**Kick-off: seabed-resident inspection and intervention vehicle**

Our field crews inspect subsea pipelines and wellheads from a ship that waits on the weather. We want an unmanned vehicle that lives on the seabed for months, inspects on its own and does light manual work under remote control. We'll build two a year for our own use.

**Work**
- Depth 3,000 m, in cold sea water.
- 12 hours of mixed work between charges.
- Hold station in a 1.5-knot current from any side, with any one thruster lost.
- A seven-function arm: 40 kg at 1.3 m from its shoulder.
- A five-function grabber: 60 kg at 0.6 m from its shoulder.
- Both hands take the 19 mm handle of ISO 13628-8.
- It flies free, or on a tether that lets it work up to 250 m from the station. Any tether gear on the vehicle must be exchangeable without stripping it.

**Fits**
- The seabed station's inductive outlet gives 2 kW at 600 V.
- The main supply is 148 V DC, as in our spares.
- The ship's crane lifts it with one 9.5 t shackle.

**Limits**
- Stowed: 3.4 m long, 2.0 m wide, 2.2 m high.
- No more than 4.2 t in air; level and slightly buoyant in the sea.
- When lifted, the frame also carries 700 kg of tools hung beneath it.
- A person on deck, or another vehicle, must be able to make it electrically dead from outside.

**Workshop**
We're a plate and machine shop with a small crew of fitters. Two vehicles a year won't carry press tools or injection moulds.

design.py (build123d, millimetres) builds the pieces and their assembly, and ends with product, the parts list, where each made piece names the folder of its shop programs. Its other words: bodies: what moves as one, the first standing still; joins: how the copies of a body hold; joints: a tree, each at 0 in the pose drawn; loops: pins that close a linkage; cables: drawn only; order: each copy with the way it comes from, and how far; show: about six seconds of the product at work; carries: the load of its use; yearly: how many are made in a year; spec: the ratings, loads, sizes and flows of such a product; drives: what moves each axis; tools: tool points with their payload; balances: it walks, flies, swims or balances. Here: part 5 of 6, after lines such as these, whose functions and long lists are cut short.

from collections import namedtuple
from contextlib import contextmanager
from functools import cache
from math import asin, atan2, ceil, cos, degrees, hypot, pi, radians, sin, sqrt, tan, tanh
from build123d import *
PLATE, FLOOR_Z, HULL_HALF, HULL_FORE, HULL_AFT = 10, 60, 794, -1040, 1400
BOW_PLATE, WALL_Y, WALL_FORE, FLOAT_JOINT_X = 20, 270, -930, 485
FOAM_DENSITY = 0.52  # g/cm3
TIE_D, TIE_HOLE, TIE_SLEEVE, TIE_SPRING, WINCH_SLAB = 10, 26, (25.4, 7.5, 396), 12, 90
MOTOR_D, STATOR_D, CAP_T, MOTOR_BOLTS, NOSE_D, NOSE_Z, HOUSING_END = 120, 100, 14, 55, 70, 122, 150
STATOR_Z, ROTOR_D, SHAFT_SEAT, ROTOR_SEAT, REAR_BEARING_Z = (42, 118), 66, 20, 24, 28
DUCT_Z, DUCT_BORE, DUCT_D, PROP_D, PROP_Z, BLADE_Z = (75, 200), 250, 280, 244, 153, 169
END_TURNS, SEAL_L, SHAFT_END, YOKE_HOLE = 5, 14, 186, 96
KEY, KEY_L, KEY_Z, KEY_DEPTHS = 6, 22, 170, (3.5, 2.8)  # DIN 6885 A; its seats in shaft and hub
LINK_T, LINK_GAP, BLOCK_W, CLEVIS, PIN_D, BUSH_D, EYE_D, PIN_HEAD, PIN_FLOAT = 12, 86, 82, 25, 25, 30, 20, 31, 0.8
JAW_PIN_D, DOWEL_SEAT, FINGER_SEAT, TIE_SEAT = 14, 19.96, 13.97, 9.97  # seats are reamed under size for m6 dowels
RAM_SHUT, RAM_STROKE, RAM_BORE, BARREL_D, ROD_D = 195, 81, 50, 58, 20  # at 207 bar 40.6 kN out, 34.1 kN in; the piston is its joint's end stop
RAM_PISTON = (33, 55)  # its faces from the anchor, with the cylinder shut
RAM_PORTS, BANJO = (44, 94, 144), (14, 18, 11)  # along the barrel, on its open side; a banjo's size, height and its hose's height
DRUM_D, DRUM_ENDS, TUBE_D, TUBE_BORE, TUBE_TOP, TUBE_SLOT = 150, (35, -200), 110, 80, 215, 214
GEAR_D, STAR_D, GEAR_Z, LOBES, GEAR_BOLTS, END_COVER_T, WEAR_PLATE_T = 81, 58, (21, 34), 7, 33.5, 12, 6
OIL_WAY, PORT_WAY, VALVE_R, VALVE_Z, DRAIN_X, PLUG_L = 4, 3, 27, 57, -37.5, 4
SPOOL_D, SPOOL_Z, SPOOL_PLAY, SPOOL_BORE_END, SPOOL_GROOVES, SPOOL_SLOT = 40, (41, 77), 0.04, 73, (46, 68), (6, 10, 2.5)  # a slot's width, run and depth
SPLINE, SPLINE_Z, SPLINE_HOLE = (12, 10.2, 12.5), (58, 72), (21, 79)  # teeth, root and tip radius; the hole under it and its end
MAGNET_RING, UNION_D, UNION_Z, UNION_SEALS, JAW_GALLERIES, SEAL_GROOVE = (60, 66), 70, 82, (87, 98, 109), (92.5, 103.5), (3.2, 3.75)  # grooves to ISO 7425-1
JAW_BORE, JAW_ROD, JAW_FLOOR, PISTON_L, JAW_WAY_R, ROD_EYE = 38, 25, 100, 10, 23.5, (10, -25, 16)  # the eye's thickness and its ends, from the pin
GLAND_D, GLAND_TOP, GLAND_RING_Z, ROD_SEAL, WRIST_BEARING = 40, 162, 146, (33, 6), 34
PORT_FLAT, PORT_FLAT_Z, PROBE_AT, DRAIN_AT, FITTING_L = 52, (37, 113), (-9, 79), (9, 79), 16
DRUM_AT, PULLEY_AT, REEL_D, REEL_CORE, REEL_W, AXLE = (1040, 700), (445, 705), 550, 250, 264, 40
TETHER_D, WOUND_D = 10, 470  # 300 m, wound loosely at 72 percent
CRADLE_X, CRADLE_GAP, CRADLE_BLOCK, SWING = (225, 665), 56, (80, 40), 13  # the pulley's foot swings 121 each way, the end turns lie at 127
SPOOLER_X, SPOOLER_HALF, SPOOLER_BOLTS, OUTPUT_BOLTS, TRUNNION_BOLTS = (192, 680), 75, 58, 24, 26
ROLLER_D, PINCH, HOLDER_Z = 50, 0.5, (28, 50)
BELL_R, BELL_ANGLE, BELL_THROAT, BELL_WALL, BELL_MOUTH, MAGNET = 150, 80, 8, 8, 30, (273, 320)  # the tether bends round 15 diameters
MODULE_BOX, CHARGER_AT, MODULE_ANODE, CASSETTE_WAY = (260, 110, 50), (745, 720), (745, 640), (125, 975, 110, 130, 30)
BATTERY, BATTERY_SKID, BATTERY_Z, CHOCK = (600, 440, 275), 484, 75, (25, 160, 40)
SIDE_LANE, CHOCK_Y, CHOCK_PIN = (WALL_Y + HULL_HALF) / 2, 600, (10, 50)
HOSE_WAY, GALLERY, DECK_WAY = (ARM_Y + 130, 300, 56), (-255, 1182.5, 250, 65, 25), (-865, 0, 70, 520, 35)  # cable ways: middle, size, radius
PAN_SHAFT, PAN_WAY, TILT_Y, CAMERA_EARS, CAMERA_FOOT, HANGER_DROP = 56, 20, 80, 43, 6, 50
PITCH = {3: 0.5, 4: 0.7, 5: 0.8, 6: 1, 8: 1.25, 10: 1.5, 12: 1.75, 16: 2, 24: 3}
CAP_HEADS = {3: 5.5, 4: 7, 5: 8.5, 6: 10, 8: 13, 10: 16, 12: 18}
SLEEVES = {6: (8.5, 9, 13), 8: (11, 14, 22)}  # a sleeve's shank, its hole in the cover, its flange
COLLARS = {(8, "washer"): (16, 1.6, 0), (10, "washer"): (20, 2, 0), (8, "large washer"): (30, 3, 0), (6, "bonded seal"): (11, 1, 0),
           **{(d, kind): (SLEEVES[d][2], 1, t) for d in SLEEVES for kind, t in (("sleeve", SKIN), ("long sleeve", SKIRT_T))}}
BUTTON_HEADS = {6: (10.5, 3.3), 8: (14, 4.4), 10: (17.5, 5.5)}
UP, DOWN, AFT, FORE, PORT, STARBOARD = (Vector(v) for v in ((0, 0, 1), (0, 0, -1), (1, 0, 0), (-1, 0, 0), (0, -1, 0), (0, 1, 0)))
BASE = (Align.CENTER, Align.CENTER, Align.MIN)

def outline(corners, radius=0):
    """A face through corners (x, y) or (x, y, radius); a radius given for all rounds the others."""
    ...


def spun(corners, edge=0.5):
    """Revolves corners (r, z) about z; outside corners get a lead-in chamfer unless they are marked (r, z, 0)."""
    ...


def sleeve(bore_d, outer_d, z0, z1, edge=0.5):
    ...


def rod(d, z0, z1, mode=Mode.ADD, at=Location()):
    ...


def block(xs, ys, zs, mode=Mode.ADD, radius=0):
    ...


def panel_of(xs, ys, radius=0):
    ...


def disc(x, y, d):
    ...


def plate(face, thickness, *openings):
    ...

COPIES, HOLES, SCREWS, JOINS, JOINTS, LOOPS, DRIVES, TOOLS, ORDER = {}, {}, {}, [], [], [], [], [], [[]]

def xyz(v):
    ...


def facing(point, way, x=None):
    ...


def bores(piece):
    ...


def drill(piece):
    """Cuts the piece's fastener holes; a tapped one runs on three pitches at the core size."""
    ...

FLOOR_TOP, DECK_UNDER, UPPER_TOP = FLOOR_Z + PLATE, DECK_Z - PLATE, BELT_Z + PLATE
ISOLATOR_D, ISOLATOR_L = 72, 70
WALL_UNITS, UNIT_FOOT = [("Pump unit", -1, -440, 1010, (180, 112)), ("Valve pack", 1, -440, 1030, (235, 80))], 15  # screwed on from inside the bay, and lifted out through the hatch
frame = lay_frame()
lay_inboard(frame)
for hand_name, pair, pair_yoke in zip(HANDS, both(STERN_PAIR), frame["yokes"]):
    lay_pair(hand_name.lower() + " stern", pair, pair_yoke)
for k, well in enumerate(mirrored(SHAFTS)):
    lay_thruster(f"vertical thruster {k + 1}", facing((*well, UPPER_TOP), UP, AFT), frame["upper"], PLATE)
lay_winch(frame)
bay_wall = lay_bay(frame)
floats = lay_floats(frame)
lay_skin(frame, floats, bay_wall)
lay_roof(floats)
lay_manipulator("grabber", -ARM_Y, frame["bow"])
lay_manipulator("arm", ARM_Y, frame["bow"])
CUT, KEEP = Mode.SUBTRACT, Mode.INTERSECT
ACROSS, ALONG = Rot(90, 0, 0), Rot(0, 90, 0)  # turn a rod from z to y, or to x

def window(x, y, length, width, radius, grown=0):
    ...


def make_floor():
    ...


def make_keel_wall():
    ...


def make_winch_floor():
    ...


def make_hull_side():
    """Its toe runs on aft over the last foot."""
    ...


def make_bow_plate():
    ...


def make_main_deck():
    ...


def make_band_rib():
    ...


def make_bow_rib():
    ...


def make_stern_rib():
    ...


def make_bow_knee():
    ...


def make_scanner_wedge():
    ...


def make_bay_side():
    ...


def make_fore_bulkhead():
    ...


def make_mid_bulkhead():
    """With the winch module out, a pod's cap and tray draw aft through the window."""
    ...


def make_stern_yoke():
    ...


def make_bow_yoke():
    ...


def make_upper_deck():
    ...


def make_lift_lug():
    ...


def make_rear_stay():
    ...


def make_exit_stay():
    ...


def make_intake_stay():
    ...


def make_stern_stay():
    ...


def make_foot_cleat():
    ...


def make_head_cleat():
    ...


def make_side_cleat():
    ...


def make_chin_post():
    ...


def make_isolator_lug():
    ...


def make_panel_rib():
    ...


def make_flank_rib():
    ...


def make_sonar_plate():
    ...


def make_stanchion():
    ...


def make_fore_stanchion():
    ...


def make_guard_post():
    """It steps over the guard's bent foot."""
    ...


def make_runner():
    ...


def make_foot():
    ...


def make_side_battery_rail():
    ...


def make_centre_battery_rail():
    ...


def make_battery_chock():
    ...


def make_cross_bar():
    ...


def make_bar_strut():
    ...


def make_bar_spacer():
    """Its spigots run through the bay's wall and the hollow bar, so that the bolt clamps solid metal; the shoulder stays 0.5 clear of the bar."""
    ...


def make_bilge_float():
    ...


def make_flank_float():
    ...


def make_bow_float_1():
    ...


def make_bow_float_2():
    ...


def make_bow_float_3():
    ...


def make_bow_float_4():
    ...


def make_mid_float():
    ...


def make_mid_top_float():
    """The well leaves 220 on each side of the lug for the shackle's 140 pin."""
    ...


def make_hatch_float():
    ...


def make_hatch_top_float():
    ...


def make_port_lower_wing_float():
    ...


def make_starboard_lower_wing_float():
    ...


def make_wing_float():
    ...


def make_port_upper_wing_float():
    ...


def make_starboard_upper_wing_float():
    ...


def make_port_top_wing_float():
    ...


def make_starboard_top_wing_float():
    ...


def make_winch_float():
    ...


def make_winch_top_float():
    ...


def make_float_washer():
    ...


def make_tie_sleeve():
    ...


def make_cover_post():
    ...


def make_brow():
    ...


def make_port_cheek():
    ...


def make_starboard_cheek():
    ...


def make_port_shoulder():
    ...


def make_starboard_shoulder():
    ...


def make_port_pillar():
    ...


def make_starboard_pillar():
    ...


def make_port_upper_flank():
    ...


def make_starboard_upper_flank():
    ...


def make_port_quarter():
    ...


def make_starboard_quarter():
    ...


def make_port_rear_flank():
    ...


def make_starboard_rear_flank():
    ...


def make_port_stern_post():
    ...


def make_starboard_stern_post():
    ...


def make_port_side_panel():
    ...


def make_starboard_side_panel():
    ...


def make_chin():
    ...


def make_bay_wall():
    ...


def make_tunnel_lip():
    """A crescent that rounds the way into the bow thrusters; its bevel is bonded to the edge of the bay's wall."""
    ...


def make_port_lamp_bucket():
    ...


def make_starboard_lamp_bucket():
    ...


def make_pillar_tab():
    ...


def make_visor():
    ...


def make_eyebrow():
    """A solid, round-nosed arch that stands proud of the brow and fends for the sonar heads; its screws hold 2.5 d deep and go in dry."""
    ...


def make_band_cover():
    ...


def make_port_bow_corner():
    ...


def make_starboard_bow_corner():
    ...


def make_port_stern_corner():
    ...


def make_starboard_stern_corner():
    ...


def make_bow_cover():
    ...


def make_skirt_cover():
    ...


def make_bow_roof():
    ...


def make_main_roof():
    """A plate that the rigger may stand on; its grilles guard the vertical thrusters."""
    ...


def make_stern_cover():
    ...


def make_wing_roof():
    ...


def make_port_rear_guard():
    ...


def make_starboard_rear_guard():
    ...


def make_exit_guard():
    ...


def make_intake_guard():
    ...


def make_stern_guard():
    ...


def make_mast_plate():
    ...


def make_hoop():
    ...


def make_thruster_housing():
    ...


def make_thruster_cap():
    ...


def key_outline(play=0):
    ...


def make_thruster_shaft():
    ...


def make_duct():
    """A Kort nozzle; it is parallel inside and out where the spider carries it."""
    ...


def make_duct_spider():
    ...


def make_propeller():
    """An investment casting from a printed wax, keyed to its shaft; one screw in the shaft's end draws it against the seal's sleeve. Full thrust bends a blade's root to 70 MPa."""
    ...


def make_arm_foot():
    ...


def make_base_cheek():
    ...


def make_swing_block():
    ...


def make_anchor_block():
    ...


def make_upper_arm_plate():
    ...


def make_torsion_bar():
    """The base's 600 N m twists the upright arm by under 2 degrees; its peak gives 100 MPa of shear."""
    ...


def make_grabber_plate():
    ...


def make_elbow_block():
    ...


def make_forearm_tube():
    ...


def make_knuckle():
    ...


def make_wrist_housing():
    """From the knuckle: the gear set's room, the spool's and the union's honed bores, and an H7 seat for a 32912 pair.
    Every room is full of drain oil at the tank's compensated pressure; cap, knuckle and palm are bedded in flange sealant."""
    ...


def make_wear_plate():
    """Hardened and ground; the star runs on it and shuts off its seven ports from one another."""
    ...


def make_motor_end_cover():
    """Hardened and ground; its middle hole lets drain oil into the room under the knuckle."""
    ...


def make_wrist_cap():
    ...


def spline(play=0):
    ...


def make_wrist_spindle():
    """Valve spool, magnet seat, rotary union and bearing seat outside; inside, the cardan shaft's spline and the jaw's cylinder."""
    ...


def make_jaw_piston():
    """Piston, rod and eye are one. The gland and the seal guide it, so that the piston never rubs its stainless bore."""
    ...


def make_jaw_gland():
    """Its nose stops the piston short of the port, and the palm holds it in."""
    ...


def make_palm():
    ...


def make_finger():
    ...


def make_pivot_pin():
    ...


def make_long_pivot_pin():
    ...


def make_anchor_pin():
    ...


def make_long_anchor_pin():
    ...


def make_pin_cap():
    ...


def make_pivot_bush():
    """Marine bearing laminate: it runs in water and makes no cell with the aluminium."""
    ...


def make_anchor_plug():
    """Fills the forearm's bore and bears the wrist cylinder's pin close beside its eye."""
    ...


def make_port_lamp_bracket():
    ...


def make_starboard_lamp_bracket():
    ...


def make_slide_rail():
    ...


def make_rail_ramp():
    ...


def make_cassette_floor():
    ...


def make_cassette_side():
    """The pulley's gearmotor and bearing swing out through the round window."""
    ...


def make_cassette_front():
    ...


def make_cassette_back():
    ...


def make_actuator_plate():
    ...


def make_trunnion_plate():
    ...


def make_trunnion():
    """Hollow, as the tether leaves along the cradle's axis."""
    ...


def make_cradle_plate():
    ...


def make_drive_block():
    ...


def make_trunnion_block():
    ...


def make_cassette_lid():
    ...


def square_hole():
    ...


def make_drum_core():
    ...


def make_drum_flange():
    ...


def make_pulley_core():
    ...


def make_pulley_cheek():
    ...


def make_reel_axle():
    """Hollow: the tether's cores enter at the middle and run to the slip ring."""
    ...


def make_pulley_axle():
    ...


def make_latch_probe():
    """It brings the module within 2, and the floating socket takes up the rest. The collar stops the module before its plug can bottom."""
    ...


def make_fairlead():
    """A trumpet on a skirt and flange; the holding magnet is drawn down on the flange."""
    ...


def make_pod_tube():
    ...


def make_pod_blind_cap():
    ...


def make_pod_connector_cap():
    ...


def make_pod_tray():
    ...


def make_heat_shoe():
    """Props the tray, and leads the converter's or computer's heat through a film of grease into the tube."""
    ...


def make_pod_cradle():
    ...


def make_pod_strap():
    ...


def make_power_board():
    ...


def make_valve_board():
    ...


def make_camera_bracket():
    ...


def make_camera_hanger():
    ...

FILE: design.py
# ---- Bought parts, by their outsides
def make_screw(piece):
    head, d, length, collar = SCREWS[piece]
    across, high = (CAP_HEADS[d], d) if head == "Cap" else BUTTON_HEADS[d]
    crown = [(across / 2, 0.9 * high), (across / 2 - 0.1 * high, high)] if head == "Cap" else [(across / 2, 0.15 * high), (across * 0.38, 0.7 * high), (across * 0.24, high)]
    with BuildPart() as part:
        spun([(0, -length), (d / 2 - 0.6, -length), (d / 2, 0.6 - length), (d / 2, 0), (across / 2, 0), *crown, (0, high)], 0)
        with BuildSketch(Plane.XY.offset(high)):
            RegularPolygon(d * (0.4 if head == "Cap" else 0.31), 6, major_radius=False)
        extrude(amount=-0.55 * high, mode=CUT)
        if collar:
            flange, thick, shank = COLLARS[d, collar]
            rod(flange, -thick, 0)
            if shank:
                rod(SLEEVES[d][0], -thick - shank, -thick)
    return part.part


def make_ring(bore_d, outer_d, z0, z1, piece=None):
    with BuildPart() as part:
        sleeve(bore_d, outer_d, z0, z1, 0.3)
        drill(piece)
    return part.part


def make_propeller_key():
    with BuildPart() as part:
        plate(key_outline(), KEY)
    return part.part


def make_grommet(length, width, radius, wall):
    with BuildPart() as part:
        plate(window(0, 0, length, width, radius), wall)
        for z in (-3, wall):
            extrude(Pos(0, 0, z) * window(0, 0, length, width, radius, 5), 3, UP)
        extrude(window(0, 0, length, width, radius, -3), 2 * wall, UP, both=True, mode=CUT)
    return part.part


def make_o_ring(bore_d, cord):
    with BuildPart() as part:
        Torus((bore_d + cord) / 2, cord / 2)
    return part.part


def make_bearing_ring(inner):
    with BuildPart() as part:
        sleeve(*((20, 27) if inner else (27.6, 42)), 0, 12, 0.3)
        if inner:
            sleeve(26, 29, 4, 8, 0)
        else:
            rod(29.6, 3.95, 8.05, CUT)
    return part.part


def make_nut(d, flats, height, collar=0):
    with BuildPart() as part:
        with BuildSketch():
            RegularPolygon(flats / 2, 6, major_radius=False)
            Circle(d / 2, mode=CUT)
        extrude(amount=height)
        if collar:  # holds the locking ring
            revolve(Plane.XZ * outline([(d / 2, height), (0.47 * flats, height), (0.4 * flats, height + collar), (d / 2, height + collar)]), Axis.Z)
    return part.part


def make_round_unit(piece, *steps, hollow=None):
    """A unit turned in steps (d, from, to), with a seat (d, from, to) for its moving part."""
    with BuildPart() as part:
        for d, z0, z1 in steps:
            sleeve(0, d, z0, z1, 1 if d > 40 else 0)
        if hollow:
            rod(*hollow, CUT)
        drill(piece)
    return part.part


def make_box_unit(piece, *boxes):
    with BuildPart() as part:
        for x, y, z0, z1, radius in boxes:
            block((-x / 2, x / 2), (-y / 2, y / 2), (z0, z1), radius=radius)
        drill(piece)
    return part.part


def eye():
    rod(34, -12, 12, at=ALONG)


def make_cylinder_barrel():
    floor, head = RAM_PISTON[0], RAM_PISTON[1] + RAM_STROKE
    with BuildPart() as part:
        spun([(0, 24), (BARREL_D / 2, 24), (BARREL_D / 2, 158), (ROD_D / 2 + 0.03, 158), (ROD_D / 2 + 0.03, head), (RAM_BORE / 2, head), (RAM_BORE / 2, floor), (0, floor)], 1)
        eye()
        block((-12, 12), (-13, 13), (0, 24))
        for z in RAM_PORTS:
            rod(BANJO[0], -BARREL_D / 2 - BANJO[1], -RAM_BORE / 2 - 1, at=Pos(0, 0, z) * ACROSS)
        rod(EYE_D + 0.05, -13, 13, CUT, ALONG)
    return part.part


def make_cylinder_rod():
    with BuildPart() as part:
        rod(RAM_BORE - 0.06, RAM_PISTON[0] - RAM_SHUT, RAM_PISTON[1] - RAM_SHUT)
        rod(ROD_D, RAM_PISTON[1] - RAM_SHUT, -12)
        eye()
        rod(EYE_D + 0.05, -13, 13, CUT, ALONG)
    return part.part


def make_forearm_actuator():
    top, bottom = DRUM_ENDS
    with BuildPart() as part:
        r = DRUM_D / 2
        spun([(0, top), (r, top), (r, bottom + 55), (r - 3, bottom + 52), (r, bottom + 49), (r, bottom + 22), (r - 3, bottom + 19), (r, bottom + 16), (r, bottom), (45.05, bottom), (45.05, bottom + 40), (0, bottom + 40)], 2)
        block((40, 72), (-BLOCK_W / 2, BLOCK_W / 2), (-112, 27))
        block((72, 80), (-50, 50), (bottom, top), CUT)
        drill("Forearm actuator")
    return part.part


def make_roll_gear_star():
    """The star with its cardan shaft, which takes up the star's orbit."""
    with BuildPart() as part:
        rod(STAR_D, GEAR_Z[0] + 0.02, GEAR_Z[1] - 0.02)
        rod(18, GEAR_Z[1] - 1, SPLINE_Z[0])
        extrude(Pos(0, 0, SPLINE_Z[0]) * outline(spline(0.1)), SPLINE_Z[1] - SPLINE_Z[0] - 1, UP)
    return part.part


def make_fitting(stud):
    """An M8 stud under a hexagon and a ferrule."""
    with BuildPart() as part:
        with BuildSketch():
            RegularPolygon(5, 6, major_radius=False)
        extrude(amount=6)
        rod(8, -stud, FITTING_L)
    return part.part


def make_piston_ring(bore_d):
    width, depth = SEAL_GROOVE
    return make_ring(bore_d - 2 * depth, bore_d, 0.1 - width / 2, width / 2 - 0.1)


def make_reel_hub():
    with BuildPart() as part:
        sleeve(0, 80, -21.8, 44.9)
        extrude(Pos(0, 0, -22) * square_hole(), 55.3, UP, mode=CUT)
    return part.part


def make_roller_holder():
    with BuildPart() as part:
        block((-28, 28), (-CRADLE_GAP / 2, CRADLE_GAP / 2), HOLDER_Z)
        block((-10, 10), (-16, 16), (-9, HOLDER_Z[0]))
        block((-10, 10), (-9.1, 9.1), (-9, HOLDER_Z[0]), CUT)
        rod(10, -16, 16, at=ACROSS)
        drill("Roller holder")
    return part.part


def make_pinch_roller():
    with BuildPart() as part:
        rod(ROLLER_D, -9, 9, at=ACROSS)
        rod(10.1, -9, 9, CUT, ACROSS)
    return part.part


def make_module_socket():
    with BuildPart() as part:
        spun([(0, 0), (82.5, 0), (82.5, 6), (52, 6), (52, 18), (44, 18), (40.2, 13), (40.2, 4), (0, 4)], 1)
        drill("Module socket")
    return part.part


def make_latch_actuator():
    with BuildPart() as part:
        block((-125, 0), (-28, 28), (0, 36), radius=6)
        block((-60, 0), (-12.1, 12.1), (11.9, 24.1), CUT)
        drill("Latch actuator")
    return part.part


def make_latch_bolt():
    with BuildPart() as part:
        block((-39.9, 30), (-12, 12), (12, 24))
    return part.part


def make_battery_module():
    """It stands on a skid with bevelled ends, and has a bar to draw it by and funnelled sockets for the chocks' pins."""
    x, y, z = (size / 2 for size in BATTERY)
    skid = [(-x, 4), (15 - x, 0), (x - 15, 0), (x, 4), (x, 7), (x - 15, PLATE), (15 - x, PLATE), (-x, 7)]
    with BuildPart() as part:
        block((-x, x), (-y, y), (0, 2 * z - 25), radius=20)
        extrude(Plane.XZ * outline(skid), BATTERY_SKID / 2, both=True)
        block((20 - x, x - 90), (20 - y, y - 20), (2 * z - 25, 2 * z), radius=20)
        for dy in (-60, 60):
            rod(36, 2 * z - 25, 2 * z - 3, at=Pos(x - 45, dy))
        block((-x, 45 - x), (-65, 65), (70, 160), CUT)
        rod(19, -65, 65, at=Pos(12 - x, 0, 115) * ACROSS)
        with Locations(*(facing((s * x, k * (CHOCK_Y - SIDE_LANE), FLOOR_TOP + CHOCK[2] / 2 - BATTERY_Z), FORE * s) for s in (-1, 1) for k in (-1, 0, 1))):
            Cone(11, 5, 8, align=BASE, mode=CUT)
            Cylinder(CHOCK_PIN[0] / 2 + 0.2, 28, align=BASE, mode=CUT)
    return part.part


def make_pump_unit():
    with BuildPart() as part:
        block((-210, 210), (-128, 128), (0, UNIT_FOOT), radius=10)
        block((-200, 200), (-50, 50), (0, 35), radius=10)
        rod(190, -250, 80, at=Pos(0, 0, 112) * ALONG)
        rod(130, 80, 240, at=Pos(0, 0, 112) * ALONG)
        drill("Pump unit")
    return part.part


def make_valve_pack():
    with BuildPart() as part:
        block((-252, 252), (-100, 100), (0, UNIT_FOOT), radius=10)
        block((-215, 215), (-100, 100), (0, 90), radius=10)
        with Locations((0, 0, 90)), GridLocations(66, 96, 6, 2):
            Box(46, 80, 55, align=BASE)
        drill("Valve pack")
    return part.part


def make_compensator():
    with BuildPart() as part:
        block((-90, 90), (-20, 20), (0, 28), radius=5)
        rod(110, -130, 130, at=Pos(0, 0, 68) * ALONG)
        drill("Compensator")
    return part.part


def make_camera():
    with BuildPart() as part:
        extrude(Plane.YZ.offset(-60) * panel_of((-34, 34), (0, 80), 22), 105, AFT)
        block((-15, 15), (-CAMERA_EARS - 8, CAMERA_EARS + 8), (0, CAMERA_FOOT), radius=8)
        rod(62, 45, 72, at=Pos(0, 0, 40) * ALONG)
        rod(48, 68, 72, CUT, Pos(0, 0, 40) * ALONG)
        drill("Camera")
    return part.part


def make_isolating_socket():
    with BuildPart() as part:
        spun([(0, -20), (8, -20), (8, 0), (ISOLATOR_D / 2, 0), (ISOLATOR_D / 2, ISOLATOR_L), (ISOLATOR_D / 2 - 3, ISOLATOR_L), (ISOLATOR_D / 2 - 3, 35), (15, 35, 1), (15, 10), (0, 10)])
    return part.part


def make_isolating_plug():
    with BuildPart() as part:
        spun([(0, 11), (14.97, 11, 1), (14.97, 35), (26, 35), (26, 42), (0, 42)])
        extrude(Plane.YZ * outline([(-24, 42), (24, 42), (24, 88, 20), (-24, 88, 20)]).cut(disc(0, 65, 30)), 4, both=True)
    return part.part


def make_sonar_head():
    with BuildPart() as part:
        block((-88, 88), (-15, 15), (0, 8), radius=10)
        revolve(Plane.XZ * outline([(0, 0), (65, 0), (65, 103, 8), (0, 103)]), Axis.Z)
        drill("Sonar head")
    return part.part


def make_floodlight():
    with BuildPart() as part:
        block((-60, 60), (-84, 84), (0, 34), radius=32)
        block((-53, 53), (-77, 77), (31, 34), CUT, 25)
        rod(16, -24, 0)
    return part.part


def make_beacon():
    with BuildPart() as part:
        revolve(Plane.XZ * outline([(0, -22), (8, -22), (8, 0), (40, 0), (40, 14), (34, 14), (34, 85, 28), (0, 85)]), Axis.Z)
    return part.part


def make_transponder():
    with BuildPart() as part:
        rod(125, 0, 6)
        sleeve(0, 78, 6, 140, 4)
        with Locations((0, 0, 6)), PolarLocations(52, 6, 30):
            Cylinder(4, 150, align=BASE)
        drill("Transponder")
    return part.part


def make_acoustic_modem():
    with BuildPart() as part:
        rod(176, 0, 6)
        sleeve(0, 84, 6, 150, 8)
        with Locations((0, 0, 6)), PolarLocations(62, 6, 30):
            Cylinder(5, 165, align=BASE)
        sleeve(108, 138, 168, 178, 1)
        drill("Acoustic modem")
    return part.part


def copies(piece, shape):
    return [place * shape for name, place, _ in COPIES.values() if name == piece]


def tapped(piece):
    return [{"male": False, "d": b.d, "pitch": PITCH[b.d], "from": xyz(b.at), "to": xyz(b.at + b.way * b.depth)} for b in bores(piece) if b.tapped]


def made(piece, material, finish):
    return {piece: {"folder": piece.lower().replace(" ", "_"), "material": material, "finish": finish, **({"threads": tapped(piece)} if piece in ("Upper deck", "Cassette lid") else {})}}


def bought_screw(head, d, length, collar):
    steel = {"material": "stainless steel 316", "finish": "stainless steel" if head == "Cap" else "blackened steel"}
    if not collar:
        return {"bought": f"{'ISO4762' if head == 'Cap' else 'ISO7380'} M{d}x{length}", **steel}
    flange, thick, shank = COLLARS[d, collar]
    captive = f"flanged spacer sleeve {SLEEVES[d][0]} x {shank}" if shank else f"{collar} {flange} x {thick}"
    return {"bought": f"{head.lower()} head screw M{d}x{length} with captive {captive}", **steel,
            "threads": [{"male": True, "d": d, "pitch": PITCH[d], "from": [0, 0, -thick - shank], "to": [0, 0, -length]}]}


def syntactic(piece, litres, finish):
    return bought(piece, f"syntactic foam buoyancy slab for 3,000 m, {FOAM_DENSITY} g/cm3, cut as {piece.lower()}", finish, "foam", round(1000 * litres * FOAM_DENSITY))


def bought(piece, name, finish=None, material=None, grams=None, stud=None):
    threads = tapped(piece) + ([{"male": True, "d": stud[0], "pitch": PITCH[stud[0]], "from": [0, 0, 0], "to": [0, 0, -stud[1]]}] if stud else [])
    return {piece: {k: v for k, v in dict(bought=name, finish=finish, material=material, grams=grams, threads=threads).items() if v}}


if __name__ == "__main__":
    assembly = Compound(children=[
        *copies("Floor", make_floor()),  # Floor
        *copies("Keel wall", make_keel_wall()),  # Keel wall
        *copies("Winch floor", make_winch_floor()),  # Winch floor
        *copies("Hull side", make_hull_side()),  # Hull side
        *copies("Bow plate", make_bow_plate()),  # Bow plate
        *copies("Main deck", make_main_deck()),  # Main deck
        *copies("Band rib", make_band_rib()),  # Band rib
        *copies("Bow rib", make_bow_rib()),  # Bow rib
        *copies("Stern rib", make_stern_rib()),  # Stern rib
        *copies("Bow knee", make_bow_knee()),  # Bow knee
        *copies("Scanner wedge", make_scanner_wedge()),  # Scanner wedge
        *copies("Bay side", make_bay_side()),  # Bay side
        *copies("Fore bulkhead", make_fore_bulkhead()),  # Fore bulkhead
        *copies("Mid bulkhead", make_mid_bulkhead()),  # Mid bulkhead
        *copies("Stern yoke", make_stern_yoke()),  # Stern yoke
        *copies("Lift lug", make_lift_lug()),  # Lift lug
        *copies("Upper deck", make_upper_deck()),  # Upper deck
        *copies("Rear stay", make_rear_stay()),  # Rear stay
        *copies("Stern stay", make_stern_stay()),  # Stern stay
        *copies("Chin post", make_chin_post()),  # Chin post
        *copies("Isolator lug", make_isolator_lug()),  # Isolator lug
        *copies("Sonar plate", make_sonar_plate()),  # Sonar plate
        *copies("Runner", make_runner()),  # Runner
        *copies("Foot", make_foot()),  # Foot
        *copies("Pod cradle", make_pod_cradle()),  # Pod cradle
        *copies("Pod tube", make_pod_tube()),  # Pod tube
        *copies("Pod blind cap", make_pod_blind_cap()),  # Pod blind cap
        *copies("Pod connector cap", make_pod_connector_cap()),  # Pod connector cap
        *copies("Pod tray", make_pod_tray()),  # Pod tray
        *copies("Heat shoe", make_heat_shoe()),  # Heat shoe
        *copies("Power board", make_power_board()),  # Power board
        *copies("Valve board", make_valve_board()),  # Valve board
        *copies("Pod strap", make_pod_strap()),  # Pod strap
        *copies("Bilge float", make_bilge_float()),  # Bilge float
        *copies("Centre battery rail", make_centre_battery_rail()),  # Centre battery rail
        *copies("Side battery rail", make_side_battery_rail()),  # Side battery rail
        *copies("Battery chock", make_battery_chock()),  # Battery chock
        *copies("Cover post", make_cover_post()),  # Cover post
        *copies("Thruster housing", make_thruster_housing()),  # Thruster housing
        *copies("Thruster shaft", make_thruster_shaft()),  # Thruster shaft
        *copies("Thruster cap", make_thruster_cap()),  # Thruster cap
        *copies("Duct spider", make_duct_spider()),  # Duct spider
        *copies("Duct", make_duct()),  # Duct
        *copies("Propeller", make_propeller()),  # Propeller
        *copies("Slide rail", make_slide_rail()),  # Slide rail
        *copies("Rail ramp", make_rail_ramp()),  # Rail ramp
        *copies("Cassette floor", make_cassette_floor()),  # Cassette floor
        *copies("Cassette side", make_cassette_side()),  # Cassette side
        *copies("Cassette front", make_cassette_front()),  # Cassette front
        *copies("Cassette back", make_cassette_back()),  # Cassette back
        *copies("Drum core", make_drum_core()),  # Drum core
        *copies("Drum flange", make_drum_flange()),  # Drum flange
        *copies("Reel axle", make_reel_axle()),  # Reel axle
        *copies("Pulley axle", make_pulley_axle()),  # Pulley axle
        *copies("Trunnion", make_trunnion()),  # Trunnion
        *copies("Trunnion block", make_trunnion_block()),  # Trunnion block
        *copies("Drive block", make_drive_block()),  # Drive block
        *copies("Cradle plate", make_cradle_plate()),  # Cradle plate
        *copies("Trunnion plate", make_trunnion_plate()),  # Trunnion plate
        *copies("Actuator plate", make_actuator_plate()),  # Actuator plate
        *copies("Pulley core", make_pulley_core()),  # Pulley core
        *copies("Pulley cheek", make_pulley_cheek()),  # Pulley cheek
        *copies("Latch probe", make_latch_probe()),  # Latch probe
        *copies("Fairlead", make_fairlead()),  # Fairlead
        *copies("Cassette lid", make_cassette_lid()),  # Cassette lid
        *copies("Winch float", make_winch_float()),  # Winch float
        *copies("Float washer", make_float_washer()),  # Float washer
        *copies("Tie sleeve", make_tie_sleeve()),  # Tie sleeve
        *copies("Winch top float", make_winch_top_float()),  # Winch top float
        *copies("Bay wall", make_bay_wall()),  # Bay wall
        *copies("Chin", make_chin()),  # Chin
        *copies("Camera bracket", make_camera_bracket()),  # Camera bracket
        *copies("Eyebrow", make_eyebrow()),  # Eyebrow
        *copies("Flank float", make_flank_float()),  # Flank float
        *copies("Bow float 1", make_bow_float_1()),  # Bow float 1
        *copies("Mid float", make_mid_float()),  # Mid float
        *copies("Port lower wing float", make_port_lower_wing_float()),  # Port lower wing float
        *copies("Starboard lower wing float", make_starboard_lower_wing_float()),  # Starboard lower wing float
        *copies("Wing float", make_wing_float()),  # Wing float
        *copies("Bow float 2", make_bow_float_2()),  # Bow float 2
        *copies("Bow float 3", make_bow_float_3()),  # Bow float 3
        *copies("Port upper wing float", make_port_upper_wing_float()),  # Port upper wing float
        *copies("Starboard upper wing float", make_starboard_upper_wing_float()),  # Starboard upper wing float
        *copies("Bow float 4", make_bow_float_4()),  # Bow float 4
        *copies("Mid top float", make_mid_top_float()),  # Mid top float
        *copies("Hatch float", make_hatch_float()),  # Hatch float
        *copies("Hatch top float", make_hatch_top_float()),  # Hatch top float
        *copies("Port top wing float", make_port_top_wing_float()),  # Port top wing float
        *copies("Starboard top wing float", make_starboard_top_wing_float()),  # Starboard top wing float
        *copies("Foot cleat", make_foot_cleat()),  # Foot cleat
        *copies("Side cleat", make_side_cleat()),  # Side cleat
        *copies("Panel rib", make_panel_rib()),  # Panel rib
        *copies("Port side panel", make_port_side_panel()),  # Port side panel
        *copies("Starboard side panel", make_starboard_side_panel()),  # Starboard side panel
        *copies("Tunnel lip", make_tunnel_lip()),  # Tunnel lip
        *copies("Bar spacer", make_bar_spacer()),  # Bar spacer
        *copies("Cross bar", make_cross_bar()),  # Cross bar
        *copies("Camera hanger", make_camera_hanger()),  # Camera hanger
        *copies("Bar strut", make_bar_strut()),  # Bar strut
        *copies("Bow yoke", make_bow_yoke()),  # Bow yoke
        *copies("Port rear guard", make_port_rear_guard()),  # Port rear guard
        *copies("Exit stay", make_exit_stay()),  # Exit stay
        *copies("Exit guard", make_exit_guard()),  # Exit guard
        *copies("Intake stay", make_intake_stay()),  # Intake stay
        *copies("Intake guard", make_intake_guard()),  # Intake guard
        *copies("Stern guard", make_stern_guard()),  # Stern guard
        *copies("Stanchion", make_stanchion()),  # Stanchion
        *copies("Guard post", make_guard_post()),  # Guard post
        *copies("Fore stanchion", make_fore_stanchion()),  # Fore stanchion
        *copies("Head cleat", make_head_cleat()),  # Head cleat
        *copies("Port rear flank", make_port_rear_flank()),  # Port rear flank
        *copies("Visor", make_visor()),  # Visor
        *copies("Pillar tab", make_pillar_tab()),  # Pillar tab
        *copies("Port upper flank", make_port_upper_flank()),  # Port upper flank
        *copies("Flank rib", make_flank_rib()),  # Flank rib
        *copies("Port quarter", make_port_quarter()),  # Port quarter
        *copies("Port shoulder", make_port_shoulder()),  # Port shoulder
        *copies("Port pillar", make_port_pillar()),  # Port pillar
        *copies("Port cheek", make_port_cheek()),  # Port cheek
        *copies("Port lamp bucket", make_port_lamp_bucket()),  # Port lamp bucket
        *copies("Port stern post", make_port_stern_post()),  # Port stern post
        *copies("Band cover", make_band_cover()),  # Band cover
        *copies("Skirt cover", make_skirt_cover()),  # Skirt cover
        *copies("Port bow corner", make_port_bow_corner()),  # Port bow corner
        *copies("Port stern corner", make_port_stern_corner()),  # Port stern corner
        *copies("Starboard rear guard", make_starboard_rear_guard()),  # Starboard rear guard
        *copies("Starboard rear flank", make_starboard_rear_flank()),  # Starboard rear flank
        *copies("Starboard upper flank", make_starboard_upper_flank()),  # Starboard upper flank
        *copies("Starboard quarter", make_starboard_quarter()),  # Starboard quarter
        *copies("Starboard shoulder", make_starboard_shoulder()),  # Starboard shoulder
        *copies("Starboard pillar", make_starboard_pillar()),  # Starboard pillar
        *copies("Starboard cheek", make_starboard_cheek()),  # Starboard cheek
        *copies("Starboard lamp bucket", make_starboard_lamp_bucket()),  # Starboard lamp bucket
        *copies("Starboard stern post", make_starboard_stern_post()),  # Starboard stern post
        *copies("Starboard bow corner", make_starboard_bow_corner()),  # Starboard bow corner
        *copies("Starboard stern corner", make_starboard_stern_corner()),  # Starboard stern corner
        *copies("Brow", make_brow()),  # Brow
        *copies("Bow cover", make_bow_cover()),  # Bow cover
        *copies("Bow roof", make_bow_roof()),  # Bow roof
        *copies("Main roof", make_main_roof()),  # Main roof
        *copies("Wing roof", make_wing_roof()),  # Wing roof
        *copies("Stern cover", make_stern_cover()),  # Stern cover
        *copies("Mast plate", make_mast_plate()),  # Mast plate
        *copies("Hoop", make_hoop()),  # Hoop
        *copies("Arm foot", make_arm_foot()),  # Arm foot
        *copies("Base cheek", make_base_cheek()),  # Base cheek
        *copies("Swing block", make_swing_block()),  # Swing block
        *copies("Pivot bush", make_pivot_bush()),  # Pivot bush
        *copies("Wrist housing", make_wrist_housing()),  # Wrist housing
        *copies("Wrist cap", make_wrist_cap()),  # Wrist cap
        *copies("Wrist spindle", make_wrist_spindle()),  # Wrist spindle
        *copies("Wear plate", make_wear_plate()),  # Wear plate
        *copies("Motor end cover", make_motor_end_cover()),  # Motor end cover
        *copies("Jaw piston", make_jaw_piston()),  # Jaw piston
        *copies("Jaw gland", make_jaw_gland()),  # Jaw gland
        *copies("Palm", make_palm()),  # Palm
        *copies("Finger", make_finger()),  # Finger
        *copies("Knuckle", make_knuckle()),  # Knuckle
        *copies("Port lamp bracket", make_port_lamp_bracket()),  # Port lamp bracket
        *copies("Anchor block", make_anchor_block()),  # Anchor block
        *copies("Grabber plate", make_grabber_plate()),  # Grabber plate
        *copies("Pivot pin", make_pivot_pin()),  # Pivot pin
        *copies("Long pivot pin", make_long_pivot_pin()),  # Long pivot pin
        *copies("Anchor pin", make_anchor_pin()),  # Anchor pin
        *copies("Long anchor pin", make_long_anchor_pin()),  # Long anchor pin
        *copies("Pin cap", make_pin_cap()),  # Pin cap
        *copies("Starboard lamp bracket", make_starboard_lamp_bracket()),  # Starboard lamp bracket
        *copies("Forearm tube", make_forearm_tube()),  # Forearm tube
        *copies("Anchor plug", make_anchor_plug()),  # Anchor plug
        *copies("Elbow block", make_elbow_block()),  # Elbow block
        *copies("Upper arm plate", make_upper_arm_plate()),  # Upper arm plate
        *copies("Torsion bar", make_torsion_bar()),  # Torsion bar
        *copies("Gallery grommet", make_grommet(*GALLERY[2:], PLATE)),  # Gallery grommet
        *copies("Deck grommet", make_grommet(*DECK_WAY[2:], PLATE)),  # Deck grommet
        *copies("Hose grommet", make_grommet(HOSE_WAY[2], HOSE_WAY[2], HOSE_WAY[2] / 2, BOW_PLATE)),  # Hose grommet
        *copies("Anode", make_box_unit("Anode", (260, 40, 0, 6, 10), (170, 60, 0, 24, 15))),  # Anode
        *copies("Trim weight", make_box_unit("Trim weight", (220, 180, 0, 42, 10))),  # Trim weight
        *copies("Junction box", make_box_unit("Junction box", (330, 70, 0, 80, 8))),  # Junction box
        *copies("Pod O-ring", make_o_ring(176.5, 3.5)),  # Pod O-ring
        *copies("Pod connector", make_round_unit("Pod connector", (24, -28, 0), (44, 0, 12), (36, 12, 45))),  # Pod connector
        *copies("Pod relief valve", make_round_unit("Pod relief valve", (16, -20, 0), (28, 0, 20))),  # Pod relief valve
        *copies("Board spacer", make_ring(3.2, 6, 0, 10)),  # Board spacer
        *copies("Main contactor", make_box_unit("Main contactor", (90, 100, 0, 14, 6), (70, 70, 14, 72, 25))),  # Main contactor
        *copies("Converter", make_box_unit("Converter", (117, 96, 0, 32, 4))),  # Converter
        *copies("Precharge unit", make_box_unit("Precharge unit", (48, 70, 0, 32, 4))),  # Precharge unit
        *copies("Insulation monitor", make_box_unit("Insulation monitor", (48, 70, 0, 26, 4))),  # Insulation monitor
        *copies("Leak probe", make_box_unit("Leak probe", (20, 60, 0, 14, 4), (14, 14, 14, 49, 3))),  # Leak probe
        *copies("Tall spacer", make_ring(3.2, 6, 0, 23)),  # Tall spacer
        *copies("Network switch", make_box_unit("Network switch", (96, 96, 0, 30, 4))),  # Network switch
        *copies("Computer", make_box_unit("Computer", (110, 100, 0, 60, 4))),  # Computer
        *copies("Battery module", make_battery_module()),  # Battery module
        *copies("Chock pin", make_ring(0, CHOCK_PIN[0] + 0.01, 0, CHOCK_PIN[1])),  # Chock pin
        *copies("Inertial unit", make_round_unit("Inertial unit", (270, 0, 10), (200, -260, 0), (170, 10, 25))),  # Inertial unit
        *copies("Pump unit", make_pump_unit()),  # Pump unit
        *copies("Valve pack", make_valve_pack()),  # Valve pack
        *copies("Compensator", make_compensator()),  # Compensator
        *copies("Thruster stator", make_ring(ROTOR_D + 2, STATOR_D - 0.05, *STATOR_Z)),  # Thruster stator
        *copies("Thruster rotor", make_ring(ROTOR_SEAT + 0.04, ROTOR_D, STATOR_Z[0] + END_TURNS, STATOR_Z[1] - END_TURNS)),  # Thruster rotor
        *copies("Thruster bearing outer", make_bearing_ring(inner=False)),  # Thruster bearing outer
        *copies("Thruster bearing inner", make_bearing_ring(inner=True)),  # Thruster bearing inner
        *copies("Thruster seal", make_ring(25, 35, 0, SEAL_L)),  # Thruster seal
        *copies("Seal sleeve", make_ring(SHAFT_SEAT + 0.05, 25, NOSE_Z + 12, PROP_Z)),  # Seal sleeve
        *copies("Thruster O-ring", make_o_ring(STATOR_D - 4, 2.5)),  # Thruster O-ring
        *copies("Servo drive", make_ring(52, 82, 0, 6, "Servo drive")),  # Servo drive
        *copies("Small connector", make_round_unit("Small connector", (12, -12, 0), (18, 0, 6), (15, 6, 28))),  # Small connector
        *copies("Thruster compensator", make_round_unit("Thruster compensator", (12, -12, 0), (42, 0, 36))),  # Thruster compensator
        *copies("Propeller key", make_propeller_key()),  # Propeller key
        *copies("Module socket", make_module_socket()),  # Module socket
        *copies("Latch actuator", make_latch_actuator()),  # Latch actuator
        *copies("Latch bolt", make_latch_bolt()),  # Latch bolt
        *copies("Tether", make_ring(REEL_CORE, WOUND_D, 0, REEL_W)),  # Tether
        *copies("Cable bush", make_ring(10, 15.9, 0, 5)),  # Cable bush
        *copies("Winch gearmotor", make_round_unit("Winch gearmotor", (240, 0, 12), (170, 12, 90), hollow=(80.1, 0, 45))),  # Winch gearmotor
        *copies("Winch gearmotor hub", make_reel_hub()),  # Winch gearmotor hub
        *copies("Slip ring", make_round_unit("Slip ring", (240, 0, 12), (130, 12, 90), hollow=(80.1, 0, 45))),  # Slip ring
        *copies("Slip ring hub", make_reel_hub()),  # Slip ring hub
        *copies("Flange bearing", make_round_unit("Flange bearing", (240, 0, 12), (120, 12, 52), hollow=(80.1, 0, 45))),  # Flange bearing
        *copies("Roller holder", make_roller_holder()),  # Roller holder
        *copies("Pinch roller", make_pinch_roller()),  # Pinch roller
        *copies("Spooling actuator", make_round_unit("Spooling actuator", (140, 0, 105), hollow=(70.1, 0, 30))),  # Spooling actuator
        *copies("Spooling actuator output", make_round_unit("Spooling actuator output", (70, SPOOLER_X[0] - CRADLE_X[0], 29.9))),  # Spooling actuator output
        *copies("Flange bearing hub", make_reel_hub()),  # Flange bearing hub
        *copies("Module plug", make_round_unit("Module plug", (165, 0, 6), (80, 6, 17))),  # Module plug
        *copies("Charger", make_box_unit("Charger", (260, 40, 0, 8, 10), (200, 180, 0, 80, 12))),  # Charger
        *copies("Module box", make_box_unit("Module box", (*MODULE_BOX[:2], 0, MODULE_BOX[2], 8))),  # Module box
        *copies("Holding magnet", make_ring(*MAGNET, BELL_WALL, BELL_MOUTH, "Holding magnet")),  # Holding magnet
        *copies("Inductive plug", make_round_unit("Inductive plug", (120, -26, 0), (MAGNET[1], 0, 5), (130, 5, 50), (90, 50, 68))),  # Inductive plug
        *copies("Long tie rod", make_ring(0, TIE_D, -495, 0)),  # Long tie rod
        *copies("Nut M10", make_nut(10, 16, 8.4, collar=3)),  # Nut M10
        *copies("Disc spring stack", make_ring(10.2, 28, 0, TIE_SPRING)),  # Disc spring stack
        *copies("Pan actuator", make_round_unit("Pan actuator", (90, 0, 162), hollow=(PAN_SHAFT + 0.1, 132, 162))),  # Pan actuator
        *copies("Pan actuator output", make_round_unit("Pan actuator output", (PAN_SHAFT, 132.1, 178))),  # Pan actuator output
        *copies("Downlight", make_round_unit("Downlight", (16, -22, 0), (90, 0, 14), hollow=(66, 11, 14))),  # Downlight
        *copies("Nut M16", make_nut(16, 24, 14.8)),  # Nut M16
        *copies("Tilt actuator", make_round_unit("Tilt actuator", (72, 0, 70), hollow=(44.1, 45, 70))),  # Tilt actuator
        *copies("Tilt actuator output", make_round_unit("Tilt actuator output", (44, 45.1, 71), (102, 71, 82))),  # Tilt actuator output
        *copies("Camera", make_camera()),  # Camera
        *copies("Sonar head", make_sonar_head()),  # Sonar head
        *copies("Tie rod", make_ring(0, TIE_D, -445, 0)),  # Tie rod
        *copies("Isolating socket", make_isolating_socket()),  # Isolating socket
        *copies("Isolating plug", make_isolating_plug()),  # Isolating plug
        *copies("Side camera", make_round_unit("Side camera", (49.8, -50, 8), (70, 8, 42), hollow=(44, 38, 42))),  # Side camera
        *copies("Floodlight", make_floodlight()),  # Floodlight
        *copies("Work lamp", make_round_unit("Work lamp", (16, -22, 0), (64, 0, 55), hollow=(52, 52, 55))),  # Work lamp
        *copies("Laser scanner", make_box_unit("Laser scanner", (230, 60, 0, 8, 12), (172, 90, 0, 95, 40))),  # Laser scanner
        *copies("Beacon", make_beacon()),  # Beacon
        *copies("Transponder", make_transponder()),  # Transponder
        *copies("Acoustic modem", make_acoustic_modem()),  # Acoustic modem
        *copies("Cylinder barrel", make_cylinder_barrel()),  # Cylinder barrel
        *copies("Cylinder rod", make_cylinder_rod()),  # Cylinder rod
        *copies("Lever dowel", make_ring(0, 20.015, 0, 80)),  # Lever dowel
        *copies("Button anode", make_round_unit("Button anode", (30, 0, 9), hollow=(13, 4, 9))),  # Button anode
        *copies("Wrist bearing outer", make_ring(72.5, 85, 0, WRIST_BEARING)),  # Wrist bearing outer
        *copies("Wrist bearing inner", make_ring(60, 72, 0, WRIST_BEARING)),  # Wrist bearing inner
        *copies("Wrist seal", make_ring(65, 80, 0, 8)),  # Wrist seal
        *copies("Roll gear ring", make_ring(STAR_D + 0.1, GEAR_D, *GEAR_Z, "Roll gear ring")),  # Roll gear ring
        *copies("Roll gear star", make_roll_gear_star()),  # Roll gear star
        *copies("Expander plug", make_ring(0, OIL_WAY + 0.05, -PLUG_L, 0)),  # Expander plug
        *copies("Magnet ring", make_ring(*MAGNET_RING, SPOOL_Z[1], UNION_Z)),  # Magnet ring
        *copies("Angle probe", make_fitting(18)),  # Angle probe
        *copies("Hose adaptor", make_fitting(7)),  # Hose adaptor
        *copies("Union seal", make_piston_ring(UNION_D)),  # Union seal
        *copies("Piston seal", make_piston_ring(JAW_BORE)),  # Piston seal
        *copies("Gland O-ring", make_o_ring(JAW_BORE - 3, 2)),  # Gland O-ring
        *copies("Rod seal", make_ring(JAW_ROD, ROD_SEAL[0], 0, ROD_SEAL[1])),  # Rod seal
        *copies("Short spring pin", make_ring(3.6, 6.05, 0, 20)),  # Short spring pin
        *copies("Finger tie outer", make_ring(0, 10.01, 0, 54)),  # Finger tie outer
        *copies("Finger pin", make_ring(0, JAW_PIN_D + 0.01, 0, 75)),  # Finger pin
        *copies("Finger tie inner", make_ring(0, 10.01, 0, 32)),  # Finger tie inner
        *copies("Jaw pin", make_ring(0, JAW_PIN_D + 0.01, 0, 54)),  # Jaw pin
        *copies("Forearm actuator", make_forearm_actuator()),  # Forearm actuator
        *copies("Forearm actuator output", make_round_unit("Forearm actuator output", (90, DRUM_ENDS[1] - 0.5, DRUM_ENDS[1] + 39.9), (124, -TUBE_TOP, DRUM_ENDS[1] - 0.5), (TUBE_BORE - 0.1, -TUBE_TOP - 35, -TUBE_TOP))),  # Forearm actuator output

        *copies("Button screw M6x12", make_screw("Button screw M6x12")),  # Button screw M6x12
        *copies("Button screw M6x12 with sleeve", make_screw("Button screw M6x12 with sleeve")),  # Button screw M6x12 with sleeve
        *copies("Button screw M6x16", make_screw("Button screw M6x16")),  # Button screw M6x16
        *copies("Button screw M6x16 with sleeve", make_screw("Button screw M6x16 with sleeve")),  # Button screw M6x16 with sleeve
        *copies("Button screw M6x25", make_screw("Button screw M6x25")),  # Button screw M6x25
        *copies("Button screw M8x16", make_screw("Button screw M8x16")),  # Button screw M8x16
        *copies("Button screw M8x16 with large washer", make_screw("Button screw M8x16 with large washer")),  # Button screw M8x16 with large washer
        *copies("Button screw M8x16 with long sleeve", make_screw("Button screw M8x16 with long sleeve")),  # Button screw M8x16 with long sleeve
        *copies("Button screw M8x16 with sleeve", make_screw("Button screw M8x16 with sleeve")),  # Button screw M8x16 with sleeve
        *copies("Button screw M8x20", make_screw("Button screw M8x20")),  # Button screw M8x20
        *copies("Button screw M8x25", make_screw("Button screw M8x25")),  # Button screw M8x25
        *copies("Button screw M8x30", make_screw("Button screw M8x30")),  # Button screw M8x30
        *copies("Button screw M8x35", make_screw("Button screw M8x35")),  # Button screw M8x35
        *copies("Button screw M8x50 with washer", make_screw("Button screw M8x50 with washer")),  # Button screw M8x50 with washer
        *copies("Button screw M10x20", make_screw("Button screw M10x20")),  # Button screw M10x20
        *copies("Button screw M10x30", make_screw("Button screw M10x30")),  # Button screw M10x30
        *copies("Cap screw M3x12", make_screw("Cap screw M3x12")),  # Cap screw M3x12
        *copies("Cap screw M3x16", make_screw("Cap screw M3x16")),  # Cap screw M3x16
        *copies("Cap screw M3x40", make_screw("Cap screw M3x40")),  # Cap screw M3x40
        *copies("Cap screw M4x10", make_screw("Cap screw M4x10")),  # Cap screw M4x10
        *copies("Cap screw M4x12", make_screw("Cap screw M4x12")),  # Cap screw M4x12
        *copies("Cap screw M4x16", make_screw("Cap screw M4x16")),  # Cap screw M4x16
        *copies("Cap screw M5x25", make_screw("Cap screw M5x25")),  # Cap screw M5x25
        *copies("Cap screw M5x35", make_screw("Cap screw M5x35")),  # Cap screw M5x35
        *copies("Cap screw M5x40", make_screw("Cap screw M5x40")),  # Cap screw M5x40
        *copies("Cap screw M6x12", make_screw("Cap screw M6x12")),  # Cap screw M6x12
        *copies("Cap screw M6x12 with bonded seal", make_screw("Cap screw M6x12 with bonded seal")),  # Cap screw M6x12 with bonded seal
        *copies("Cap screw M6x16", make_screw("Cap screw M6x16")),  # Cap screw M6x16
        *copies("Cap screw M6x20", make_screw("Cap screw M6x20")),  # Cap screw M6x20
        *copies("Cap screw M6x25", make_screw("Cap screw M6x25")),  # Cap screw M6x25
        *copies("Cap screw M6x30", make_screw("Cap screw M6x30")),  # Cap screw M6x30
        *copies("Cap screw M6x35", make_screw("Cap screw M6x35")),  # Cap screw M6x35
        *copies("Cap screw M8x20", make_screw("Cap screw M8x20")),  # Cap screw M8x20
        *copies("Cap screw M8x25", make_screw("Cap screw M8x25")),  # Cap screw M8x25
        *copies("Cap screw M8x30", make_screw("Cap screw M8x30")),  # Cap screw M8x30
        *copies("Cap screw M8x35", make_screw("Cap screw M8x35")),  # Cap screw M8x35
        *copies("Cap screw M8x35 with washer", make_screw("Cap screw M8x35 with washer")),  # Cap screw M8x35 with washer
        *copies("Cap screw M8x40", make_screw("Cap screw M8x40")),  # Cap screw M8x40
        *copies("Cap screw M8x45", make_screw("Cap screw M8x45")),  # Cap screw M8x45
        *copies("Cap screw M8x55", make_screw("Cap screw M8x55")),  # Cap screw M8x55
        *copies("Cap screw M10x16", make_screw("Cap screw M10x16")),  # Cap screw M10x16
        *copies("Cap screw M10x25", make_screw("Cap screw M10x25")),  # Cap screw M10x25
        *copies("Cap screw M10x25 with washer", make_screw("Cap screw M10x25 with washer")),  # Cap screw M10x25 with washer
        *copies("Cap screw M10x30", make_screw("Cap screw M10x30")),  # Cap screw M10x30
        *copies("Cap screw M10x35", make_screw("Cap screw M10x35")),  # Cap screw M10x35
        *copies("Cap screw M10x50", make_screw("Cap screw M10x50")),  # Cap screw M10x50
        *copies("Cap screw M10x55 with washer", make_screw("Cap screw M10x55 with washer")),  # Cap screw M10x55 with washer
        *copies("Cap screw M10x65", make_screw("Cap screw M10x65")),  # Cap screw M10x65
        *copies("Cap screw M12x30", make_screw("Cap screw M12x30")),  # Cap screw M12x30
        *copies("Cap screw M12x35", make_screw("Cap screw M12x35")),  # Cap screw M12x35
        *copies("Cap screw M12x120", make_screw("Cap screw M12x120")),  # Cap screw M12x120
    ])

GREY, YELLOW, DARK, SILVER = "#4a4e5c paint", "#d8d628 paint", "#26282e anodised aluminium", "aluminium"
GREY_FOAM, YELLOW_FOAM = (finish.replace("paint", "plastic") for finish in (GREY, YELLOW))
ROTORS = [j["name"] for j in JOINTS if "thruster" in j["name"]]

product = {
    "name": "Seabed-resident inspection and intervention vehicle",
    "yearly": 2,
    "pieces": {
        **made("Floor", "aluminium 5052-H32", GREY),
        **made("Keel wall", "aluminium 5052-H32", GREY),
        **made("Winch floor", "aluminium 5052-H32", GREY),
        **made("Hull side", "aluminium 5052-H32", GREY),
        **made("Bow plate", "aluminium 5052-H32", GREY),
        **made("Main deck", "aluminium 5052-H32", GREY),
        **made("Band rib", "aluminium 5052-H32", GREY),
        **made("Bow rib", "aluminium 5052-H32", GREY),
        **made("Stern rib", "aluminium 5052-H32", GREY),
        **made("Bow knee", "aluminium 5052-H32", GREY),
        **made("Scanner wedge", "aluminium 5052-H32", GREY),
        **made("Bay side", "aluminium 5052-H32", GREY),
        **made("Fore bulkhead", "aluminium 5052-H32", GREY),
        **made("Mid bulkhead", "aluminium 5052-H32", GREY),
        **made("Stern yoke", "aluminium 5052-H32", GREY),
        **made("Lift lug", "aluminium 5052-H32", GREY),
        **made("Upper deck", "aluminium 5052-H32", GREY),
        **made("Rear stay", "aluminium 5052-H32", GREY),
        **made("Stern stay", "aluminium 5052-H32", GREY),
        **made("Chin post", "aluminium 6061-T6", GREY),
        **made("Isolator lug", "aluminium 5052-H32", GREY),
        **made("Sonar plate", "aluminium 5052-H32", GREY),
        **made("Runner", "HDPE", "dark grey plastic"),
        **made("Foot", "HDPE", "black plastic"),
        **made("Pod cradle", "acetal (POM)", "black plastic"),
        **made("Pod tube", "titanium grade 2", "titanium"),
        **made("Pod blind cap", "titanium grade 2", "titanium"),
        **made("Pod connector cap", "titanium grade 2", "titanium"),
        **made("Pod tray", "aluminium 5052-H32", SILVER),
        **made("Heat shoe", "aluminium 6061-T6", SILVER),
        **made("Power board", "FR4", "green"),
        **made("Valve board", "FR4", "green"),
        **made("Pod strap", "acetal (POM)", "black plastic"),
        **made("Centre battery rail", "HDPE", "white plastic"),
        **made("Side battery rail", "HDPE", "white plastic"),
        **made("Battery chock", "aluminium 6061-T6", SILVER),
        **made("Cover post", "aluminium 6061-T6", SILVER),
        **made("Thruster housing", "aluminium 6061-T6", DARK),
        **made("Thruster shaft", "stainless steel 316", "stainless steel"),
        **made("Thruster cap", "aluminium 6061-T6", DARK),
        **made("Duct spider", "aluminium 5052-H32", DARK),
        **made("Duct", "acetal (POM)", "black plastic"),
        **made("Propeller", "stainless steel 316", "black paint"),
        **made("Slide rail", "HDPE", "white plastic"),
        **made("Rail ramp", "acetal (POM)", "white plastic"),
        **made("Cassette floor", "aluminium 5052-H32", GREY),
        **made("Cassette side", "aluminium 5052-H32", GREY),
        **made("Cassette front", "aluminium 5052-H32", GREY),
        **made("Cassette back", "aluminium 5052-H32", GREY),
        **made("Drum core", "aluminium 6061-T6", GREY),
        **made("Drum flange", "aluminium 5052-H32", GREY),
        **made("Reel axle", "stainless steel 316", "stainless steel"),
        **made("Pulley axle", "stainless steel 316", "stainless steel"),
        **made("Trunnion", "stainless steel 316", "stainless steel"),
        **made("Trunnion block", "aluminium 6061-T6", DARK),
        **made("Drive block", "aluminium 6061-T6", DARK),
        **made("Cradle plate", "aluminium 5052-H32", DARK),
        **made("Trunnion plate", "aluminium 5052-H32", DARK),
        **made("Actuator plate", "aluminium 5052-H32", DARK),
        **made("Pulley core", "acetal (POM)", "black plastic"),
        **made("Pulley cheek", "acetal (POM)", "black plastic"),
        **made("Latch probe", "stainless steel 316", "stainless steel"),
        **made("Fairlead", "PA12", "black plastic"),
        **made("Cassette lid", "aluminium 5052-H32", GREY),
        **made("Bow float 1", "foam", YELLOW_FOAM),
        **made("Bow float 2", "foam", YELLOW_FOAM),
        **made("Bow float 3", "foam", YELLOW_FOAM),
        **made("Bow float 4", "foam", YELLOW_FOAM),
        **made("Mid top float", "foam", YELLOW_FOAM),
        **made("Hatch top float", "foam", YELLOW_FOAM),
        **made("Port lower wing float", "foam", GREY_FOAM),
        **made("Starboard lower wing float", "foam", GREY_FOAM),
        **made("Port upper wing float", "foam", GREY_FOAM),
        **made("Starboard upper wing float", "foam", GREY_FOAM),
        **made("Port top wing float", "foam", GREY_FOAM),
        **made("Starboard top wing float", "foam", GREY_FOAM),
        **made("Float washer", "stainless steel 316", "stainless steel"),
        **made("Tie sleeve", "acetal (POM)", "white plastic"),
        **made("Bay wall", "ASA", GREY),
        **made("Chin", "ASA", GREY),
        **made("Camera bracket", "aluminium 5052-H32", DARK),
        **made("Eyebrow", "ASA", YELLOW),
        **made("Tunnel lip", "ASA", YELLOW),
        **made("Foot cleat", "aluminium 5052-H32", SILVER),
        **made("Side cleat", "aluminium 5052-H32", SILVER),
        **made("Panel rib", "aluminium 5052-H32", SILVER),
        **made("Port side panel", "ASA", YELLOW),
        **made("Starboard side panel", "ASA", YELLOW),
        **made("Bar spacer", "aluminium 6061-T6", SILVER),
        **made("Cross bar", "aluminium 6061-T6", GREY),
        **made("Camera hanger", "aluminium 5052-H32", GREY),
        **made("Bar strut", "aluminium 6061-T6", GREY),
        **made("Bow yoke", "aluminium 5052-H32", GREY),
        **made("Port rear guard", "aluminium 5052-H32", GREY),
        **made("Exit stay", "aluminium 5052-H32", GREY),
        **made("Exit guard", "aluminium 5052-H32", GREY),
        **made("Intake stay", "aluminium 5052-H32", GREY),
        **made("Intake guard", "aluminium 5052-H32", GREY),
        **made("Stern guard", "aluminium 5052-H32", GREY),
        **made("Stanchion", "aluminium 5052-H32", GREY),
        **made("Guard post", "aluminium 5052-H32", GREY),
        **made("Fore stanchion", "aluminium 5052-H32", GREY),
        **made("Head cleat", "aluminium 5052-H32", SILVER),
        **made("Port rear flank", "ASA", YELLOW),
        **made("Visor", "ASA", YELLOW),
        **made("Pillar tab", "ASA", GREY),
        **made("Port upper flank", "ASA", YELLOW),
        **made("Flank rib", "aluminium 5052-H32", SILVER),
        **made("Port quarter", "ASA", GREY),
        **made("Port shoulder", "ASA", GREY),
        **made("Port pillar", "ASA", GREY),
        **made("Port cheek", "ASA", GREY),
        **made("Port lamp bucket", "PA12", "light grey paint"),
        **made("Port stern post", "ASA", GREY),
        **made("Band cover", "aluminium 5052-H32", GREY),
        **made("Skirt cover", "ASA", GREY),
        **made("Port bow corner", "aluminium 5052-H32", GREY),
        **made("Port stern corner", "aluminium 5052-H32", GREY),
        **made("Starboard rear guard", "aluminium 5052-H32", GREY),
        **made("Starboard rear flank", "ASA", YELLOW),
        **made("Starboard upper flank", "ASA", YELLOW),
        **made("Starboard quarter", "ASA", GREY),
        **made("Starboard shoulder", "ASA", GREY),
        **made("Starboard pillar", "ASA", GREY),
        **made("Starboard cheek", "ASA", GREY),
        **made("Starboard lamp bucket", "PA12", "light grey paint"),
        **made("Starboard stern post", "ASA", GREY),
        **made("Starboard bow corner", "aluminium 5052-H32", GREY),
        **made("Starboard stern corner", "aluminium 5052-H32", GREY),
        **made("Brow", "ASA", GREY),
        **made("Bow cover", "aluminium 5052-H32", GREY),
        **made("Bow roof", "ASA", GREY),
        **made("Main roof", "aluminium 5052-H32", YELLOW),
        **made("Wing roof", "ASA", GREY),
        **made("Stern cover", "ASA", GREY),
        **made("Mast plate", "stainless steel 316", "stainless steel"),
        **made("Hoop", "stainless steel 316", "stainless steel"),
        **made("Arm foot", "aluminium 5052-H32", SILVER),
        **made("Base cheek", "aluminium 5052-H32", SILVER),
        **made("Swing block", "aluminium 6061-T6", SILVER),
        **made("Pivot bush", "phenolic laminate", "dark grey plastic"),
        **made("Wrist housing", "aluminium 6061-T6", SILVER),
        **made("Wrist cap", "aluminium 6061-T6", SILVER),
        **made("Wrist spindle", "stainless steel 316", "stainless steel"),
        **made("Wear plate", "stainless steel 420", "stainless steel"),
        **made("Motor end cover", "stainless steel 420", "stainless steel"),
        **made("Jaw piston", "stainless steel 316", "stainless steel"),
        **made("Jaw gland", "phosphor bronze", "bronze"),
        **made("Palm", "aluminium 6061-T6", SILVER),
        **made("Finger", "stainless steel 316", "stainless steel"),
        **made("Knuckle", "aluminium 6061-T6", SILVER),
        **made("Port lamp bracket", "aluminium 5052-H32", SILVER),
        **made("Anchor block", "aluminium 6061-T6", SILVER),
        **made("Grabber plate", "aluminium 6061-T6", SILVER),
        **made("Pivot pin", "stainless steel 17-4PH", "stainless steel"),
        **made("Long pivot pin", "stainless steel 17-4PH", "stainless steel"),
        **made("Anchor pin", "stainless steel 17-4PH", "stainless steel"),
        **made("Long anchor pin", "stainless steel 17-4PH", "stainless steel"),
        **made("Pin cap", "stainless steel 316", "stainless steel"),
        **made("Starboard lamp bracket", "aluminium 5052-H32", SILVER),
        **made("Forearm tube", "aluminium 6061-T6", SILVER),
        **made("Anchor plug", "aluminium 6061-T6", SILVER),
        **made("Elbow block", "aluminium 6061-T6", SILVER),
        **made("Upper arm plate", "aluminium 6061-T6", SILVER),
        **made("Torsion bar", "aluminium 6061-T6", SILVER),
        **syntactic("Bilge float", 37.1, YELLOW_FOAM),
        **syntactic("Winch float", 46.4, YELLOW_FOAM),
        **syntactic("Winch top float", 45.3, YELLOW_FOAM),
        **syntactic("Flank float", 73, YELLOW_FOAM),
        **syntactic("Mid float", 87.4, YELLOW_FOAM),
        **syntactic("Wing float", 44.9, GREY_FOAM),
        **syntactic("Hatch float", 34.4, YELLOW_FOAM),
        **bought("Gallery grommet", "edge grommet strip for 10 mm plate, 590 long", "black rubber", "rubber EPDM", 50),
        **bought("Deck grommet", "edge grommet strip for 10 mm plate, 1120 long", "black rubber", "rubber EPDM", 100),
        **bought("Hose grommet", "grommet 36 x 42 for 20 mm plate", "black rubber", "rubber EPDM", 17),
        **bought("Anode", "aluminium anode, bolt-on", "zinc", "aluminium", 850),
        **bought("Trim weight", "lead trim weight, coated, bolt-on", "black paint", None, 18700),
        **bought("Junction box", "oil-filled junction box 200 V 200 A with diaphragm, 32 glands and fused terminals", "dark grey paint", "aluminium", 3600),
        **bought("Pod O-ring", "ORING 176.5x3.5", "black rubber", "rubber NBR"),
        **bought("Pod connector", "bulkhead connector M24, 600 bar, with face O-ring, inserts of 2 x 150 A or up to 55 signal ways", "black rubber", "titanium", 320, (24, 28)),
        **bought("Pod relief valve", "subsea pressure relief valve M16, opens outward at 0.7 bar, with vacuum port and face O-ring", "titanium", "titanium", 70, (16, 20)),
        **bought("Board spacer", "spacer 6 x 3.2 x 10", "white plastic", "PA6", 1),
